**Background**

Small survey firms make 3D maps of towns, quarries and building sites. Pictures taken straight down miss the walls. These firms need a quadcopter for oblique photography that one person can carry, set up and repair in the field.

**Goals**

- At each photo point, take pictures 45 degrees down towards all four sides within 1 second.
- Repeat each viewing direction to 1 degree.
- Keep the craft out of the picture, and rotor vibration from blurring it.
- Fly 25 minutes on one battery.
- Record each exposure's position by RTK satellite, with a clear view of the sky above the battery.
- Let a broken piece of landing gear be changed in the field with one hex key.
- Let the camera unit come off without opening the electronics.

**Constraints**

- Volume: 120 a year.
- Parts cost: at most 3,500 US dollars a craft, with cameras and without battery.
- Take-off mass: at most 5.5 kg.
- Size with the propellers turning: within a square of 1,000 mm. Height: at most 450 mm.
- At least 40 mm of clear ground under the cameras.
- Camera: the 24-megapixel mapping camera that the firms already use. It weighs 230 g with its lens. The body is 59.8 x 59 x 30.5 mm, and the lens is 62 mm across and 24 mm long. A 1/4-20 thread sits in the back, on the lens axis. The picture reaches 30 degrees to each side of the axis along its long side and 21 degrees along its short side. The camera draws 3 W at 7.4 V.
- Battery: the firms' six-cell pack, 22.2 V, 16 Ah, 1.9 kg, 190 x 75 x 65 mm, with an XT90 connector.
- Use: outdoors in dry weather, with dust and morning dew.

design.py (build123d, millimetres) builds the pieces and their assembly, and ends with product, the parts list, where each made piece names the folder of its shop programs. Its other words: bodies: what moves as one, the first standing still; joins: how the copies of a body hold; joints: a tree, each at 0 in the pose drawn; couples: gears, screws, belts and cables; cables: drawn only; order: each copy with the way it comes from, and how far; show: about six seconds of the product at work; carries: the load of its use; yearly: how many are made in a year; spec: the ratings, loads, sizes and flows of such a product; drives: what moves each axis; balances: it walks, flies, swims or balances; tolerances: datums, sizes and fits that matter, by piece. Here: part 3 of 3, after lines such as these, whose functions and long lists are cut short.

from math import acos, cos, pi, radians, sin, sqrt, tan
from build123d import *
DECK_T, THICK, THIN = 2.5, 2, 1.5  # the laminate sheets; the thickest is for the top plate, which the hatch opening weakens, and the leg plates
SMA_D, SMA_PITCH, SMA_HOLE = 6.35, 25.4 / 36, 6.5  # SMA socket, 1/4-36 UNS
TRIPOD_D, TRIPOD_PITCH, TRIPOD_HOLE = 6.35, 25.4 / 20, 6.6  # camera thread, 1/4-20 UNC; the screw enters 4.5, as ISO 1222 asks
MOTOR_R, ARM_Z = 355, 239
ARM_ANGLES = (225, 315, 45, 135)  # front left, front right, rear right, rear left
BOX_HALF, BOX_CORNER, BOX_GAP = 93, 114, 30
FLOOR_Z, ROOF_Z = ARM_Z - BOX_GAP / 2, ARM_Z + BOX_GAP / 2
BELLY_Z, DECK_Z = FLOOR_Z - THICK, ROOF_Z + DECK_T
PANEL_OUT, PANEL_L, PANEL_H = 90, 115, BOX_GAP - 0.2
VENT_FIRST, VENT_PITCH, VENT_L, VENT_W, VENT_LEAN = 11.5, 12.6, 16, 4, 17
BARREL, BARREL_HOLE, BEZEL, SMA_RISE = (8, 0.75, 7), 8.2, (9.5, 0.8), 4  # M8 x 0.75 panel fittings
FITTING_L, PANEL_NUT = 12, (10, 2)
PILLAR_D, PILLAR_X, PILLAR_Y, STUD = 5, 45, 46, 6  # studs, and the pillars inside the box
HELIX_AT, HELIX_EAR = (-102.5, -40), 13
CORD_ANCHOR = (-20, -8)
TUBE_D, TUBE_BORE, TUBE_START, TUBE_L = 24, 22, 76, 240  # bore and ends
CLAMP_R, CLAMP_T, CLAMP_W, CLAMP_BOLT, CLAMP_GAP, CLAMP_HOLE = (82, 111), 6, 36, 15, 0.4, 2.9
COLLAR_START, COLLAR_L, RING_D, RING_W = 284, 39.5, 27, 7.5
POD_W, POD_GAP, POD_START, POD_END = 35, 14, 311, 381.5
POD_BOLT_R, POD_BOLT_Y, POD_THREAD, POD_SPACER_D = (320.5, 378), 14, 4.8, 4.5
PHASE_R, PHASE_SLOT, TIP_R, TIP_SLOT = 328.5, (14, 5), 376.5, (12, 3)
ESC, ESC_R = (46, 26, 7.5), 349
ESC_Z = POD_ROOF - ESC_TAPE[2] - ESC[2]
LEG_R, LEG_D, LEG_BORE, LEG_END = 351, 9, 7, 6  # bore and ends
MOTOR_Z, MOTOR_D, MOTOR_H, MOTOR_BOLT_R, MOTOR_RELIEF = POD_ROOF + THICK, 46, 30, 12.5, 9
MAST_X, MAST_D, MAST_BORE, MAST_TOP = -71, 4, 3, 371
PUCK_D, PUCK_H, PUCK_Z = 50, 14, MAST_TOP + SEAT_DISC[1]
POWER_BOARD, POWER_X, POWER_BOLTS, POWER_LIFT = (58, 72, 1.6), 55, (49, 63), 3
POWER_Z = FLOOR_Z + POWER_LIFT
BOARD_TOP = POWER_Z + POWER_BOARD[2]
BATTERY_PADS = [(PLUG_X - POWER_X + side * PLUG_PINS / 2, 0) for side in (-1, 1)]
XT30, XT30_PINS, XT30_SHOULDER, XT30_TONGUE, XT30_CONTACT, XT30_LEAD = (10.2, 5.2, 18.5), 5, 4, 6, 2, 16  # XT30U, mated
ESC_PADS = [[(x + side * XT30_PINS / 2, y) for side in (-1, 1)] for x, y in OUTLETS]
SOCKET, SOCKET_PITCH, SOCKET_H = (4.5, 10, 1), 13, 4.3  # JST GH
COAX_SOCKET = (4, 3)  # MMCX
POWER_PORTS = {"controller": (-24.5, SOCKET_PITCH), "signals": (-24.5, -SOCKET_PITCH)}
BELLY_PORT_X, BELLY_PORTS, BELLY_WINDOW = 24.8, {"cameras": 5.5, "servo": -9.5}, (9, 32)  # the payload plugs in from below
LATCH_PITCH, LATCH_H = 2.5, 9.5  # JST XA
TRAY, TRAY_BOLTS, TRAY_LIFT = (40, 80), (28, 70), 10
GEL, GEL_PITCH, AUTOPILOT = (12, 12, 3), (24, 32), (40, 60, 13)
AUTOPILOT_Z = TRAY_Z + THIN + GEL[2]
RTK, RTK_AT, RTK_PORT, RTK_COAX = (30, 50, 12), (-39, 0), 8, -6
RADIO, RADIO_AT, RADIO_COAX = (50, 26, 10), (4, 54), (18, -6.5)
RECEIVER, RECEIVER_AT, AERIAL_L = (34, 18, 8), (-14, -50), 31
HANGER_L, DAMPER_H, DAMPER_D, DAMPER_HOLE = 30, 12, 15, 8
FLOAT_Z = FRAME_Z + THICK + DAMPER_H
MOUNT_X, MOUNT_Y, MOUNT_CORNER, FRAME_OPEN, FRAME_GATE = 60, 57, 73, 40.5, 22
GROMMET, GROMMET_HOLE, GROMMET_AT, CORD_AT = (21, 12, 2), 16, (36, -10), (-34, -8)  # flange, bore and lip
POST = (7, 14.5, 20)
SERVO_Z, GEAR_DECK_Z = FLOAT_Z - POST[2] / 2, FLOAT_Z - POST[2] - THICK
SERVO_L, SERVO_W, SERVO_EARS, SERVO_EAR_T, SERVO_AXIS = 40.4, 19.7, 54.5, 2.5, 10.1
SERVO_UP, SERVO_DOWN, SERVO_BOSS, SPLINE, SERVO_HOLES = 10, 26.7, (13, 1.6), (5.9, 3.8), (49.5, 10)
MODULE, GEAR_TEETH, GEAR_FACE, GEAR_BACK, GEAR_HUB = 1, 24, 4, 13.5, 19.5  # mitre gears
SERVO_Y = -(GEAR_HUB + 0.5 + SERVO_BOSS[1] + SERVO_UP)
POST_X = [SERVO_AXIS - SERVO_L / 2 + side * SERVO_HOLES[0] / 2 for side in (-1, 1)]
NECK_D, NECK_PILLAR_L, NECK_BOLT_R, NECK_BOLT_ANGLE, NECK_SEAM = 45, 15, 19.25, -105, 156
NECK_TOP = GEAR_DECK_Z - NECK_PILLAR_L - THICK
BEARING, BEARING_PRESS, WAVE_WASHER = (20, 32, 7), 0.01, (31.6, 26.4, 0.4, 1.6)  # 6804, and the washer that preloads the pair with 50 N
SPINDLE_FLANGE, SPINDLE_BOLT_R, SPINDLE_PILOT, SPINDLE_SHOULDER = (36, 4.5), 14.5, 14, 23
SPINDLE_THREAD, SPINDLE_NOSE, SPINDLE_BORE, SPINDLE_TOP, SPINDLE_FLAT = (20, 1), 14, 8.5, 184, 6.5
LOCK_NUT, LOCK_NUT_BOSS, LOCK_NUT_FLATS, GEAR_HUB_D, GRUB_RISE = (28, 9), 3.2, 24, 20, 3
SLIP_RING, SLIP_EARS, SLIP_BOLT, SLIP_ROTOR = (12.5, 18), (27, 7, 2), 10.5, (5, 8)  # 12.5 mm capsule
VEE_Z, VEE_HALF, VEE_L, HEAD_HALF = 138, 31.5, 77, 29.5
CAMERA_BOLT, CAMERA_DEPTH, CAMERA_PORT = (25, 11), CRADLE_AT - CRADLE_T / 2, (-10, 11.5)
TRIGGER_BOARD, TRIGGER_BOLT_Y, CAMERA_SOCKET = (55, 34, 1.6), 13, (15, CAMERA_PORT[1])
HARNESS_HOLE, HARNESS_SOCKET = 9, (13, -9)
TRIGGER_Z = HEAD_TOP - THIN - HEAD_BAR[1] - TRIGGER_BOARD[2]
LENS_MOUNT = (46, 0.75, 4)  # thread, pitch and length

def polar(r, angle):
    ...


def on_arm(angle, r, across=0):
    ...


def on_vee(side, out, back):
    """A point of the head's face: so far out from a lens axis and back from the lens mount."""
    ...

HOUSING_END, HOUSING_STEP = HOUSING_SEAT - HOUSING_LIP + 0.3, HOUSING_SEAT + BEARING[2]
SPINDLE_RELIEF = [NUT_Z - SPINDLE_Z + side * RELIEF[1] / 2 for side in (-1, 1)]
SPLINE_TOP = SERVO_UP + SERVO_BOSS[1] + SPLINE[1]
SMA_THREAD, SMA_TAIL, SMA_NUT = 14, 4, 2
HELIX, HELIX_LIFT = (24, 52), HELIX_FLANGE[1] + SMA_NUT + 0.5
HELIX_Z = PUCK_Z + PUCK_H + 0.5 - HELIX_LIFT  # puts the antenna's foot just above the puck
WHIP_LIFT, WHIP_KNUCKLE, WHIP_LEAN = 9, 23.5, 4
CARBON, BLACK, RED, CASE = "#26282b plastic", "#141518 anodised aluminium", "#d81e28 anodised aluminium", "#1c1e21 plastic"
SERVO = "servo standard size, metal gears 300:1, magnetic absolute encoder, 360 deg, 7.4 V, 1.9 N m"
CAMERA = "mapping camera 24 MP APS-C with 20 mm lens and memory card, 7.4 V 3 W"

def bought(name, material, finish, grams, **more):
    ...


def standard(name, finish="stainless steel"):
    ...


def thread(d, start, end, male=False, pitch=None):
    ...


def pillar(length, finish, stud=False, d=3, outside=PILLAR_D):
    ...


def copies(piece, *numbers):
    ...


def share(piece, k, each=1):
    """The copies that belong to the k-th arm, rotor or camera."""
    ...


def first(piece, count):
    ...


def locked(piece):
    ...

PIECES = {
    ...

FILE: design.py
    "Drive sleeve": bought("silicone tube 4.8 x 8.8, cut 8 long", "silicone", "grey rubber", 0.4),
    "Battery pad": bought("self-adhesive hook-and-loop tape, hook side, cut 18 x 108", "PA6", "#4a4a50 felt", 1.1),
    "Mounting tape": bought("double-sided acrylic foam tape, 3 thick, cut 10 x 20", "foam", "grey foam", 0.4),
    "GNSS puck": bought("GNSS and compass module 50 mm, 5 V 0.5 W", "ASA", CASE, 32),
    "Battery plug": bought("XT90 battery connector, male, panel type, 90 A", "PA6", "#fcc62e plastic", 10),
    "Antenna socket": bought("SMA bulkhead socket, 1/4-36, crimp", "brass", "brass", 4, threads=[thread(SMA_D, (0, 0, 0), (0, 0, SMA_THREAD), True, SMA_PITCH)]),
    "Antenna nut": bought("SMA panel nut 1/4-36", "brass", "brass", 0.4, threads=[thread(SMA_D, (0, 0, 0), (0, 0, SMA_NUT), False, SMA_PITCH)]),
    "Helical antenna": bought("helical GNSS antenna, SMA", "ASA", CASE, 19, threads=[thread(SMA_D, (0, 0, 0), (0, 0, SMA_THREAD - HELIX_LIFT), False, SMA_PITCH)]),
    "Whip antenna": bought("whip antenna 915 MHz with knuckle, SMA", "ASA", CASE, 18, threads=[thread(SMA_D, (0, 0, 0), (0, 0, SMA_THREAD - WHIP_LIFT), False, SMA_PITCH)]),
    "Servo case": bought(SERVO, "PA6-GF30", "#2c3036 plastic", 60),
    "Servo output": bought(SERVO, "steel", "steel", 2, threads=[thread(3, (0, 0, SPLINE_TOP), (0, 0, SPLINE_TOP - 6))]),
    "Servo gear": bought("mitre gear module 1, 24 teeth, 25-tooth servo spline", "brass", "brass", 14),
    "Spindle gear": bought("mitre gear module 1, 24 teeth, bore 14", "steel C45", "blackened steel", 14.5,
                           threads=[thread(3, (GEAR_HUB_D / 2, 0, GRUB_RISE - GEAR_HUB), (SPINDLE_NOSE / 2, 0, GRUB_RISE - GEAR_HUB))]),
    "Damper": bought("hollow rubber damper ball 15 x 12 for 8 mm holes, 200 g", "rubber", "black rubber", 1.8, flexible=True),
    "Grommet": bought("rubber grommet for a 16 mm hole, 16 x 12, 2 mm panel", "rubber", "black rubber", 1.44, flexible=True),
    "Camera body": bought(CAMERA, "aluminium", BLACK, 160, threads=[
        thread(TRIPOD_D, (0, 0, -CAMERA_DEPTH), (0, 0, 6.5 - CAMERA_DEPTH), False, TRIPOD_PITCH),
        thread(LENS_MOUNT[0], (0, 0, 0), (0, 0, -2 * LENS_MOUNT[2]), False, LENS_MOUNT[1]),
        *[thread(2.5, (CAMERA_BOLT[0], side * HEAD_HALF, -CAMERA_BOLT[1]), (CAMERA_BOLT[0], side * (HEAD_HALF - 6), -CAMERA_BOLT[1])) for side in (-1, 1)]]),
    "Camera lens": bought(CAMERA, "aluminium", "#22252a paint", 65, threads=[thread(LENS_MOUNT[0], (0, 0, 0), (0, 0, -LENS_MOUNT[2]), True, LENS_MOUNT[1])]),
    "Lens glass": bought(CAMERA, "glass", "clear", 5),
    "Pan bearing outer ring": {"bought": "BEARING 6804"},
    "Pan bearing inner ring": {"bought": "BEARING 6804"},
    "Wave washer": bought("wave spring washer for bearing 6201, 31.6 x 26.4 x 0.4, 50 N", "spring steel", "bright steel", 0.744, flexible=True),
    "Gear shim": bought("shim ring 14 x 20 x 0.5, steel, DIN 988", "steel", "bright steel", 0.63),

    "Box pillar": pillar(BOX_GAP, BLACK),
    "Tray pillar": pillar(TRAY_LIFT, BLACK),
    "Deck pillar": pillar(POST[2], BLACK),
    "Hanger pillar": pillar(HANGER_L, RED, stud=True),  # all studs are set with thread lock
    "Neck pillar": pillar(NECK_PILLAR_L, RED, stud=True),
    "Pod spacer": pillar(POD_GAP, BLACK, d=2.5, outside=POD_SPACER_D),
    "Board spacer": bought("aluminium round spacer M3 x 3, plain, outside 6", "aluminium", "plain aluminium", 0.16),
    **{pin: bought("slotted spring pin ISO 8752 2 x 4, stainless", "stainless spring steel 301", "stainless steel", 0.06) for pin in ("Upper pin", "Collar pin")},
    "Root pin": bought("slotted spring pin ISO 8752 2 x 6, stainless", "stainless spring steel 301", "stainless steel", 0.09),
    "Clamp screw": standard("ISO4762 M2.5x40", "blackened steel"),
    "Clamp nut": standard("ISO10511 M2.5"),
    "Slip ring screw": standard("ISO7380 M2.5x8"),
    "Slip ring nut": standard("ISO10511 M2.5"),
    "Board screw": standard("ISO7380 M3x12"),
    "Board nut": standard("ISO10511 M3"),
    "Seat insert": standard("INSERT M3x5", "brass"),
    locked("Hatch screw"): standard("ISO7380 M3x12"),
    locked("Gear set screw"): standard("ISO4026 M3x4"),
    **{locked(f"{use} screw"): standard("ISO4762 M3x10") for use in ("Hub", "Holder")},
    locked("Camera screw"): bought("button head screw 1/4-20 UNC x 3/8", "stainless steel", "stainless steel", 3.6,
                                   threads=[thread(TRIPOD_D, (0, 0, 0), (0, 0, -9.5), True, TRIPOD_PITCH)]),
    **{locked(f"{use} screw"): standard("ISO7380 M2.5x6") for use in ("Pod", "Trigger board", "Face")},
    locked("Socket screw"): standard("ISO7380 M2.5x5", "blackened steel"),
    **{locked(f"{use} screw"): standard("ISO7380 M2.5x6", "blackened steel") for use in ("Roof", "Cover", "Flange")},
    **{locked(f"{use} screw"): standard("ISO7380 M2.5x8") for use in ("Collar", "Spindle")},
    **{locked(f"{use} screw"): standard("ISO7380 M2.5x8", "blackened steel") for use in ("Mast", "Post")},
    **{locked(f"{use} screw"): standard("ISO7380 M3x6") for use in ("Tray", "Motor")},
    **{locked(f"{use} screw"): standard("ISO7380 M3x8", "blackened steel") for use in ("Hanger", "Deck", "Servo", "Gear")},
}

ROTORS = ("front left rotor", "front right rotor", "rear right rotor", "rear left rotor")
SPIN = (1, -1, 1, -1)
COLLARS = first("Front collar", 2) + first("Rear collar", 2)
PROPELLERS = ["Propeller CCW-1", "Propeller CW-1", "Propeller CCW-2", "Propeller CW-2"]
ABOVE, BELOW = (0, 0, 1), (0, 0, -1)


def motor_rotor(k):
    return [f"Motor {part}-{k + 1}" for part in ("bell", "magnet ring", "shaft", "circlip", "grub screw")] + share("Motor bearing inner ring", k, 2)


def motor_stator(k):
    return [f"Motor {part}-{k + 1}" for part in ("base", "stator", "windings")] + share("Motor bearing outer ring", k, 2)


def camera(k):
    return [f"{part}-{k + 1}" for part in ("Camera body", "Camera lens", "Lens glass")]


def put(names, way=None, travel=15):
    step = {"put": [names] if isinstance(names, str) else names}
    return {**step, "from": list(way), "travel": travel} if way else step


def group(name, *steps):
    return {"group": name, "steps": list(steps)}


def arm_steps(k):
    n, out, pod_screws = k + 1, (*polar(1, ARM_ANGLES[k]), 0), share(locked("Pod screw"), k, 8)
    return [
        group(f"motor {n}", put(f"Motor plate-{n}"), put(motor_stator(k) + motor_rotor(k), ABOVE), put(share(locked("Motor screw"), k, 4), BELOW),
              put(share("Mounting tape", k, 2), BELOW), put(f"Speed controller-{n}", BELOW)),
        group(f"leg {n}",  # the spare that four screws change in the field
              put(f"Leg plate-{n}"), put(f"Leg socket-{n}", BELOW), put(share(locked("Socket screw"), k, 3), ABOVE),
              put(f"Leg-{n}", BELOW, 35), put(f"Foot-{n}", BELOW, 25)),
        group(f"pod {n}", put(f"@motor {n}"), put([COLLARS[k], *share("Pod spacer", k, 2)], BELOW, 25), put(pod_screws[4:], ABOVE)),
        group(f"arm {n}",
              put(f"Arm tube-{n}"), put(f"@pod {n}", out, 40), put(f"Collar pin-{n}", BELOW), put(share(locked("Collar screw"), k, 2), ABOVE),
              put(f"@leg {n}", BELOW), put(pod_screws[:4], BELOW)),
    ]


def camera_steps(k):
    side = 1 - 2 * k
    return group(f"camera {k + 1}", put(f"Camera cradle-{k + 1}"), put(camera(k), (side, 0, -1)), put(share(locked("Camera screw"), k), (-side, 0, 1)))


def cover_steps():
    ways = [(1, 0, 1), (-1, 0, 1), (-1, 0, -1), (1, 0, -1)]
    covers = first("Shoulder cover", 2) + first("Inner cover", 2)
    return [put(name, way) for name, way in zip(covers, ways)] + [put(share(locked("Cover screw"), k, 2), way) for k, way in enumerate(ways)]


ORDER = [
    *[step for k in range(4) for step in arm_steps(k)],
    group("antenna mast",  # bonded with the antenna's lead already threaded through
          put("RTK flange-2"), put("Antenna socket-1", BELOW, 20), put("Antenna nut-1", ABOVE), put("RTK mast-1", BELOW), put("RTK flange-1", BELOW)),
    group("deck",
          put("Top plate-1"), put("Mast base-1", ABOVE), put(first(locked("Mast screw"), 2), BELOW),
          put("@antenna mast", ABOVE), put(first(locked("Flange screw"), 3), BELOW)),
    group("plug", put("Plug seat-1"), put(first("Seat insert", 2), ABOVE), put("Battery plug-1", ABOVE)),
    # Sockets and battery leads are soldered from below, trimmed and sealed while the board is still loose
    group("power", put("Power board-1"), put(first("Arm socket", 4), ABOVE), put("@plug", ABOVE)),

    # Bonded in a jig with the puck's arrow square to the ferrule's flat; the lead is threaded down the mast before its plug is crimped on
    group("mast", put("Mast-1"), put("Mast ferrule-1", BELOW, 25), put("Mast nut-1", ABOVE, 120), put("Puck seat-1", ABOVE), put("GNSS puck-1", ABOVE)),
    group("front panel", put("Side panel-1"), put("Arming button-1", (0, -1, 0)), put("Panel nut-1", (0, 1, 0))),
    group("rear panel", put("Side panel-2"), put("Data socket-1", (0, 1, 0)), put("Panel nut-2", (0, -1, 0))),
    group("right panel", put("Antenna panel-1"), put("Antenna socket-2", (-1, 0, 0), 20), put("Antenna nut-2", (1, 0, 0))),
    group("servo",
          put(["Servo case-1", "Servo output-1"]), put(first("Servo post", 2), (0, -1, 0), 30), put(first(locked("Servo screw"), 4), (0, 1, 0)),
          put("Servo gear-1", (0, 1, 0)), put(first(locked("Gear screw"), 1), (0, 1, 0))),
    group("floating plate",
          put("Floating plate-1"), put("Grommet-1", ABOVE), put(["Slip ring stator-1", "Slip ring rotor-1"], ABOVE, 30),
          put(first("Slip ring screw", 2), ABOVE), put(first("Slip ring nut", 2), BELOW), put("Drive sleeve-1", BELOW)),
    group("dampers", put("Damper frame-1"), put(first("Damper", 6), ABOVE), put("@floating plate", ABOVE, 30)),
    group("roof", put("Head roof-1"), put(first("Head bar", 2), BELOW), put(first(locked("Roof screw"), 6), ABOVE)),
    camera_steps(0), camera_steps(1),
    group("payload",
          put("Neck housing-1"), put(["Pan bearing outer ring-1", "Pan bearing inner ring-1"], ABOVE, 30), put("Bearing spacer-1", ABOVE, 25),
          put(["Pan bearing outer ring-2", "Pan bearing inner ring-2"], ABOVE), put("Pan spindle-1", BELOW, 50),
          put("Wave washer-1", ABOVE, 25), put(first(locked("Lock nut"), 1), ABOVE, 25), put("Gear shim-1", ABOVE),
          put("Spindle gear-1", ABOVE), put(first(locked("Gear set screw"), 1), (1, 0, 0)), put("Neck plate-1", ABOVE, 30), put(first("Neck pillar", 4), ABOVE),
          put("Neck drum-1", BELOW, 30), put("@roof", BELOW), put(first(locked("Spindle screw"), 4), BELOW),
          put("Gear deck-1", ABOVE), put(first(locked("Deck screw"), 4), ABOVE),
          put("@servo", ABOVE, 25), put(first(locked("Post screw"), 2), BELOW, 10),
          put(first("Deck pillar", 2), ABOVE), put(copies(locked("Deck screw"), 5, 6), BELOW, 10),
          put("@dampers", ABOVE, 30), put(copies(locked("Deck screw"), 7, 8) + copies(locked("Post screw"), 3, 4), ABOVE),
          put("Trigger board-1", BELOW), put(first(locked("Trigger board screw"), 4), BELOW),  # the slip ring's plug drops through spindle and board
          put("Face plate-2", (0, 1, 0)), put(copies(locked("Face screw"), 15, 16), (0, 1, 0)),
          put("@camera 1", (1, 0, -1), 40), put("@camera 2", (-1, 0, -1), 40), put(copies(locked("Face screw"), *range(9, 15)), (0, 1, 0)),
          *cover_steps(),
          put("Face plate-1", (0, -1, 0)), put(first(locked("Face screw"), 8), (0, -1, 0)), put("Port cover-1", (0, -1, 0)), put("Port cover-2", (0, 1, 0))),
    put("Bottom plate-1"), put("Board insulator-1", ABOVE),
    put(first("Hanger pillar", 4), BELOW), put(first("Box pillar", 4), ABOVE),
    put(first("Board spacer", 4), ABOVE), put("@power", ABOVE), put(first("Board screw", 4), ABOVE), put(first("Board nut", 4), BELOW),
    put(first("Tray pillar", 4), ABOVE), put(first(locked("Tray screw"), 4), BELOW), put("Controller tray-1", ABOVE), put(share(locked("Tray screw"), 1, 4), ABOVE),
    put(first("Controller pad", 4), ABOVE), put(["Flight controller-1", "RTK receiver-1", "Telemetry radio-1", "Control receiver-1"], ABOVE),
    put(first("Root clamp", 8), ABOVE), put(first("Root pin", 8), ABOVE),
    *[put(f"@arm {n}", ABOVE, 30) for n in (1, 2, 3, 4)],  # each stands on its own leg, and finds its two pins
    put(share("Root clamp", 1, 8), ABOVE), put(first("Upper pin", 8), ABOVE), put(first("Arm plug", 4), ABOVE),
    put("@front panel", ABOVE), put("@rear panel", ABOVE), put("@right panel", ABOVE), put("Antenna panel-2", ABOVE),
    put("@deck", ABOVE, 30), put(first("Clamp screw", 16), ABOVE, 45), put(first("Clamp nut", 16), BELOW),
    put("Plug holder-1", ABOVE, 30), put(first(locked("Holder screw"), 2), ABOVE),
    put("@payload", BELOW, 40), put(first(locked("Hanger screw"), 4), BELOW),
    put("@mast", ABOVE, 25), put("Battery hatch-1", ABOVE), put(first(locked("Hatch screw"), 4), ABOVE), put(first("Battery pad", 2), ABOVE),
    put("Helical antenna-1", ABOVE), put("Whip antenna-1", (1, 0, 0)),
    put(PROPELLERS, ABOVE), put(first("Hub cap", 4), ABOVE), put(first(locked("Hub screw"), 8), ABOVE),
]

HEAD = [name for piece, count in (
    ("Pan spindle", 1), ("Pan bearing inner ring", 2), (locked("Lock nut"), 1), ("Spindle gear", 1), (locked("Gear set screw"), 1), ("Neck drum", 1),
    ("Bearing spacer", 1), ("Gear shim", 1), ("Drive sleeve", 1), ("Slip ring rotor", 1),
    ("Head roof", 1), (locked("Spindle screw"), 4), ("Head bar", 2), (locked("Roof screw"), 6), ("Trigger board", 1), (locked("Trigger board screw"), 4),
    ("Camera cradle", 2), ("Camera body", 2), ("Camera lens", 2), ("Lens glass", 2), (locked("Camera screw"), 2), ("Face plate", 2),
    (locked("Face screw"), 16), ("Port cover", 2), ("Shoulder cover", 2), ("Inner cover", 2), (locked("Cover screw"), 8)) for name in first(piece, count)]

JOINS = [
    *[[f"Root clamp-{2 * k + n}", f"Arm tube-{k + 1}", "clamp"] for k in range(4) for n in (1, 2, 9, 10)],
    *[join for k, n in enumerate((1, 2, 3, 4)) for join in (
        [COLLARS[k], f"Arm tube-{n}", "clamp"], [f"Collar pin-{n}", COLLARS[k], "press"],
        [f"Leg-{n}", f"Leg socket-{n}", "glue"], [f"Foot-{n}", f"Leg-{n}", "press"],
        [f"Arm socket-{n}", "Power board-1", "solder"], [f"Arm plug-{n}", f"Arm socket-{n}", "press"])],
    *[[pin, half, "press"] for pin, half in zip(first("Root pin", 8) + first("Upper pin", 8), first("Root clamp", 16))],
    ["Mast-1", "Mast ferrule-1", "glue"], ["Mast-1", "Puck seat-1", "glue"],
    ["RTK mast-1", "RTK flange-1", "glue"], ["RTK mast-1", "RTK flange-2", "glue"],
    *[join for n in (1, 2) for join in ([f"Port cover-{n}", f"Face plate-{n}", "snap"], [f"Lens glass-{n}", f"Camera lens-{n}", "glue"])],
    ["Grommet-1", "Floating plate-1", "snap"], ["Drive sleeve-1", "Slip ring rotor-1", "press"], ["Drive sleeve-1", "Pan spindle-1", "press"],
    *[[damper, plate, "snap"] for damper in first("Damper", 6) for plate in ("Damper frame-1", "Floating plate-1")],
    *[[insert, "Plug seat-1", "press"] for insert in first("Seat insert", 2)],  # knurled, and melted in
    # The upper outer ring is free to slide under its wave washer; the inner rings are push fits (js6) that the lock nut clamps
    ["Pan bearing outer ring-1", "Neck housing-1", "press"], *[[ring, "Pan spindle-1", "press"] for ring in first("Pan bearing inner ring", 2)],
    # These are stuck on with double-sided tape, and peel off to be changed
    *[[tape, f"{piece}-{k + 1}", "glue"] for k in range(4) for tape in share("Mounting tape", k, 2) for piece in ("Motor plate", "Speed controller")],
    *[[pad, piece, "glue"] for pad in first("Controller pad", 4) for piece in ("Controller tray-1", "Flight controller-1")],
    *[[unit, "Bottom plate-1", "glue"] for unit in ("RTK receiver-1", "Telemetry radio-1", "Control receiver-1", "Board insulator-1")],
    *[[pad, "Battery hatch-1", "glue"] for pad in first("Battery pad", 2)],
    ["GNSS puck-1", "Puck seat-1", "glue"],
]


def lead(d, colour, *corners, bodies=None):
    """A cable in straight runs, with each corner rounded at a little over three diameters."""
    points, bodies = [Vector(corner) for corner in corners], bodies or ["frame"] * len(corners)
    ways = [(b - a).normalized() for a, b in zip(points, points[1:])]
    stops = [(bodies[0], points[0], ways[0])]
    for body, point, before, after in zip(bodies[1:], points[1:], ways, ways[1:]):
        back = 3.2 * d * tan(radians(before.get_angle(after)) / 2)
        stops += [(body, point - before * back, before), (body, point + after * back, after)] if back > 0.01 else [(body, point, before)]
    stops.append((bodies[-1], points[-1], ways[-1]))
    return {"d": d, "finish": f"{colour} rubber", "through": [[body, [round(v, 2) for v in point], [round(v, 3) for v in way]] for body, point, way in stops]}


PORT_Z, OUTLET_Z, BELLY_PORT_Z = AUTOPILOT_Z + AUTOPILOT[2] / 2, BOARD_TOP + XT30_LEAD, POWER_Z - LATCH_H
PORT_X, PORT_Y = AUTOPILOT[0] / 2 - SOCKET[2], AUTOPILOT[1] / 2 - SOCKET[2]
ESC_IN, ESC_OUT, MOUTH = ESC_R - ESC[0] / 2, ESC_R + ESC[0] / 2, TUBE_START - 4


def on_board(place, z=BOARD_TOP):
    return POWER_X + place[0], place[1], z


def arm_leads(k):
    """The supply pair, the signal lead and the three phases of one arm."""
    angle = ARM_ANGLES[k]
    east, north = (1 if v > 0 else -1 for v in polar(1, angle))

    def place(r, across, z):
        return (*on_arm(angle, r, -north * across), z)

    leads = []
    for colour, pad, start, mouth, lane in zip(("black", "red"), ESC_PADS[k], (-1.7, 1.7), (3, 7), (40, 43)):
        x, y, z = on_board(pad, OUTLET_Z)
        run = [(x, north * 35.5, z)] if east > 0 else [(along, north * lane, high) for along, high in ((-20, ARM_Z), (16, ARM_Z), (30, z), (x, z))]
        leads.append(lead(2.6, colour, place(ESC_IN, start, ARM_Z + 1), place(COLLAR_START, start, ARM_Z + 1), place(CLAMP_R[1], mouth, ARM_Z),
                          place(MOUTH, mouth, ARM_Z), *run, (x, y + north * XT30[1] / 2, z)))
    low, turn = ESC_Z - 1, place(MOUTH, -5 * east, PORT_Z)
    leads.append(lead(1.4, "white", place(ESC_OUT, 3, ARM_Z + 2), place(ESC_OUT + 7, 3, ARM_Z + 2), place(ESC_OUT + 7, -7, low), place(LEG_R + 15, -7, low),
                      place(ESC_IN + 5, 0, low), place(COLLAR_START, 0, low), place(COLLAR_START - 40, -6, low), place(COLLAR_START - 100, -6, PORT_Z),
                      place(CLAMP_R[1], -5 * east, PORT_Z), turn, (11 * east, turn[1], PORT_Z), (11 * east, PORT_Y * north, PORT_Z)))
    for colour, across in (("red", -3.5), ("black", 0), ("blue", 3.5)):
        leads.append(lead(2, colour, *[(*on_arm(angle, r, across), z) for r, z in (
            (MOTOR_R - 12, MOTOR_Z + 3), (PHASE_R, MOTOR_Z + 3), (PHASE_R, ESC_Z + ESC[2]))]))
    return leads


def camera_lead(side):
    x, z = on_vee(1, CAMERA_PORT[0], CAMERA_DEPTH)
    socket, y = CAMERA_SOCKET[0], -side * CAMERA_PORT[1]
    return lead(2, "black", (side * x, y, VEE_Z + z), (side * socket, y, VEE_Z + z + x - socket), (side * socket, y, TRIGGER_Z - SOCKET_H), bodies=["head"] * 3)


def servo_lead(colour, k):
    """One of three cores side by side: signal, plus and minus."""
    (x, y), (port_x, port_y, port_z) = GROMMET_AT, on_board((BELLY_PORT_X, BELLY_PORTS["servo"] - LATCH_PITCH * k), BELLY_PORT_Z)
    y, low, high, lane = y - 1.5 * k, SERVO_Z + 4 + 1.5 * k, FLOAT_Z + 8.5, POST_X[1] + POST[0] - 0.7
    return lead(1.4, colour, (SERVO_AXIS, SERVO_PORT_Y, low), (lane, SERVO_PORT_Y, low), (lane, y, low), (x, y, low), (x, y, high + 4), (x + 14, y, high + 4),
                (port_x - 14, port_y, high - 2), (port_x, port_y, high - 2), (port_x, port_y, port_z))


def panel_lead(side, x):
    """From the fitting in the front or rear panel to the flight controller."""
    back = PANEL_OUT - FITTING_L
    return lead(1.6, "black", (0, side * back, ARM_Z), (0, side * (back - 8), ARM_Z), (x, side * (back - 20), PORT_Z), (x, side * PORT_Y, PORT_Z))


def controller_lead(d, start, end):
    """Rises from a socket that looks up, and turns into a side of the flight controller."""
    return lead(d, "black", start, (*start[:2], PORT_Z), (*end, PORT_Z))


SERVO_PORT_Y, CAMERA_PLUG = SERVO_Y - SERVO_DOWN + 4, on_board((BELLY_PORT_X, BELLY_PORTS["cameras"]), BELLY_PORT_Z)
HEAD_PLUG = (HARNESS_SOCKET[0], -HARNESS_SOCKET[1], TRIGGER_Z - SOCKET_H)
RADIO_JACK = (RADIO_AT[0] + RADIO_COAX[0], RADIO_AT[1] + RADIO_COAX[1])
RECEIVER_X, RECEIVER_Z = RECEIVER_AT[0] - RECEIVER[0] / 2, FLOOR_Z + RECEIVER[2] / 2
VENT_Y, WHIP_Z, OVER_Z = -(VENT_FIRST + 2 * VENT_PITCH), FLOOR_Z + PANEL_H / 2 + SMA_RISE, ROOF_Z - 5
CORD_KNOT = polar(NECK_BOLT_R + PILLAR_D / 2, NECK_BOLT_ANGLE - 90)
CABLES = [
    *[lead(5.5, colour, on_board(pad, DECK_Z - 6), on_board(pad)) for colour, pad in zip(("black", "red"), BATTERY_PADS)],
    *[cable for k in range(4) for cable in arm_leads(k)],
    *[controller_lead(2.4, on_board(POWER_PORTS[port], BOARD_TOP + SOCKET_H), (PORT_X, POWER_PORTS[port][1])) for port in ("controller", "signals")],
    lead(2.4, "black", (MAST_X, 0, PUCK_Z), (MAST_X, 0, PORT_Z), (MAST_X, 32, PORT_Z), (MAST_X + 21, 32, PORT_Z), (MAST_X + 21, 0, PORT_Z),
         (-PORT_X, 0, PORT_Z)),  # the loop lets the mast be lifted off its base and laid down
    controller_lead(2.4, (RTK_AT[0] + RTK_PORT, SOCKET_PITCH, FLOOR_Z + RTK[2] - SOCKET[2]), (-PORT_X, SOCKET_PITCH)),
    controller_lead(2.4, (*RADIO_AT, FLOOR_Z + RADIO[2] - SOCKET[2]), (RADIO_AT[0], PORT_Y)),
    lead(1.6, "black", (RECEIVER_X + SOCKET[2], RECEIVER_AT[1], RECEIVER_Z), (RECEIVER_X - 6, RECEIVER_AT[1], RECEIVER_Z), (RECEIVER_X - 6, -40, RECEIVER_Z),
         (RECEIVER_X - 3, -30, PORT_Z), (RECEIVER_X - 3, -SOCKET_PITCH, PORT_Z), (-PORT_X, -SOCKET_PITCH, PORT_Z)),
    lead(1.2, "black", (RECEIVER_X + 8, RECEIVER_AT[1], FLOOR_Z + RECEIVER[2]), (RECEIVER_X + 8, RECEIVER_AT[1], OVER_Z), (VENT_Y, -38, OVER_Z), (VENT_Y, 60, OVER_Z),
         (VENT_Y, 80, ARM_Z), (VENT_Y, PANEL_OUT + AERIAL_L, ARM_Z)),
    panel_lead(-1, 0), panel_lead(1, -5),
    lead(1.8, "black", (*HELIX_AT, HELIX_Z - SMA_TAIL), (*HELIX_AT, ARM_Z), (-PANEL_OUT - 4, VENT_Y, ARM_Z), (8 - PANEL_OUT, VENT_Y, ARM_Z),
         (RTK_AT[0] + RTK_COAX, VENT_Y, FLOOR_Z + RTK[2] / 2), (RTK_AT[0] + RTK_COAX, -RTK[1] / 2 - COAX_SOCKET[1], FLOOR_Z + RTK[2] / 2)),
    lead(1.8, "black", (PANEL_OUT - THIN - SMA_TAIL, 0, WHIP_Z), (78.5, 0, WHIP_Z), (78.5, 20, OVER_Z), (34, 20, OVER_Z),
         (*RADIO_JACK, OVER_Z), (*RADIO_JACK, FLOOR_Z + RADIO[2] + COAX_SOCKET[1])),
    *[servo_lead(colour, k) for k, colour in ((1, "#e07a28"), (0, "red"), (-1, "#5a3420"))],
    lead(2.4, "black", (0, 0, FLOAT_Z + THICK + SLIP_EARS[2]), (0, 0, BELLY_Z - 6), (35, 22, BELLY_Z - 6), (MOUNT_X + 4, CAMERA_PLUG[1], BELLY_PORT_Z - 8),
         (*CAMERA_PLUG[:2], BELLY_PORT_Z - 8), CAMERA_PLUG),  # its bow is the slack across the dampers
    lead(2.4, "black", (0, 0, FLOAT_Z + THICK - SLIP_RING[1] - SLIP_ROTOR[1]), (0, 0, HEAD_PLUG[2] - 8), (*HEAD_PLUG[:2], HEAD_PLUG[2] - 8), HEAD_PLUG, bodies=["head"] * 4),
    camera_lead(1), camera_lead(-1),
    lead(1.5, "black", (*CORD_KNOT, NECK_TOP + 4), (-25.5, 9, NECK_TOP + 4), (-26, 9, NECK_TOP - 7), (-28, -2, NECK_TOP - 5), (CORD_AT[0] - 2, -4, NECK_TOP + 7),
         (*CORD_AT, GEAR_DECK_Z + 6), (*CORD_AT, FLOAT_Z + 6), (*CORD_ANCHOR, BELLY_Z - 6), (*CORD_ANCHOR, FLOOR_Z + 1)),  # safety cord, knotted at both ends
]

product = {
    "name": "Oblique photography survey quadcopter",
    "yearly": 120,
    "pieces": PIECES,
    "bodies": {
        "frame": ["Bottom plate-1"],  # with the floating plate and the neck, which sway up to 2 mm on their dampers
        **{rotor: motor_rotor(k) + [PROPELLERS[k], f"Hub cap-{k + 1}"] + share(locked("Hub screw"), k, 2) for k, rotor in enumerate(ROTORS)},
        "head": HEAD,
        "servo output": ["Servo output-1", "Servo gear-1", *first(locked("Gear screw"), 1)],
    },
    "joins": JOINS,
    "joints": [
        *[{"name": rotor, "type": "hinge", "on": "frame", "moves": rotor, "at": [*polar(MOTOR_R, angle), MOTOR_Z + MOTOR_H / 2], "axis": [0, 0, spin]}
          for rotor, angle, spin in zip(ROTORS, ARM_ANGLES, SPIN)],
        {"name": "camera pan", "type": "hinge", "on": "frame", "moves": "head", "at": [0, 0, NECK_SEAM], "axis": [0, 0, 1]},  # endless, on its slip ring
        {"name": "servo output", "type": "hinge", "on": "frame", "moves": "servo output", "at": [0, SERVO_Y + SERVO_UP, SERVO_Z], "axis": [0, 1, 0]},
    ],
    "couples": [{"follows": "servo output", "drive": "camera pan", "ratio": -1, "between": ["Servo gear-1", "Spindle gear-1"]}],
    "drives": [
        *[{"joint": rotor, "by": [f"Motor stator-{k + 1}", f"Motor magnet ring-{k + 1}"], "rated": 0.35, "peak": 0.57, "speed": 43200} for k, rotor in enumerate(ROTORS)],
        {"joint": "camera pan", "by": ["Servo case-1", "Servo output-1"], "rated": 0.6, "peak": 1.8, "speed": 240},
    ],
    "balances": True,
    "carries": [{"on": first("Battery pad", 2), "newtons": 19}],  # the flight battery, strapped on for flight
    # Rails: 22.2 V from a 6S 16 Ah pack through the XT90, 27 A in hover; the flight controller holds it to the plug's 90 A, and lands on low voltage.
    # From it, on the power board: 5 V 2 A, and 7.4 V 3 A with a 1.5 A resettable fuse in the cameras' branch.
    # Motors: each has a 40 A speed controller in its pod, fed through the arm by a 16 AWG pair with an XT30 plug and a signal lead; three phase wires go on to the stator.
    # Carbon conducts: live leads wear a second sleeve of heat-shrink wherever they pass a plate or tube.
    # Pan servo with its encoder: 7.4 V and its signal by one lead from a latching socket in the belly. The head has no end, so one turn of the encoder tells all.
    # Cameras: 7.4 V (two circuits each way) and a serial line from a second latching socket, through the slip ring and down the spindle to the trigger board,
    # then one cable each for supply, shutter and hot shoe.
    # Flight controller: 5 V, current and voltage from the power board; it feeds GNSS puck, RTK receiver, telemetry radio and control receiver.
    # Its logs and the RTK receiver's exposure records are read by USB at the data socket in the rear panel.
    # Stop: the arming button and the radio's motor cut stop all four controllers; pulling the XT90 isolates the craft.
    "cables": CABLES,
    "tolerances": {
        "Neck housing": {"general": "ISO 2768-mK", "datums": [[NECK_D / 2 - 0.5, 0, 0], [BEARING[1] / 2, 0, HOUSING_STEP / 2]],
                         "features": [{"at": [BEARING[1] / 2, 0, HOUSING_STEP / 2], "size": "H7", "ra": 0.8},
                                      {"at": [(BEARING[1] - BEARING_PRESS) / 2, 0, HOUSING_STEP - BEARING[2] / 2], "size": "JS7", "ra": 0.8}]},  # a light press, as M7
        "Pan spindle": {"general": "ISO 2768-mK", "datums": [[0, SPINDLE_BOLT_R, 0], [BEARING[0] / 2, 0, SPINDLE_RELIEF[0] / 2]],
                        "features": [{"at": [BEARING[0] / 2, 0, SPINDLE_RELIEF[0] / 2], "size": "js6", "ra": 0.8}]},
    },
    "order": ORDER,
    "show": [{"move": {**{rotor: 450 * (k + 1) for rotor in ROTORS}, "camera pan": pan}, "seconds": 0.5, "steady": True}
             for k, pan in enumerate((-90, -90, -180, -180, -90, 0, 90, 90, 180, 180, 90, 0))],
    "spec": {"grams": 3000, "volts": 22.2, "watts": 600, "use": "outdoor",
             "loads": [{"on": "Motor plate-1", "newtons": 25, "way": [0, 0, 1]},  # a rotor at full thrust
                       *[{"on": "Battery plug-1", "newtons": 60, "way": list(way)} for way in (ABOVE, BELOW)]]},  # unplugging and plugging
}
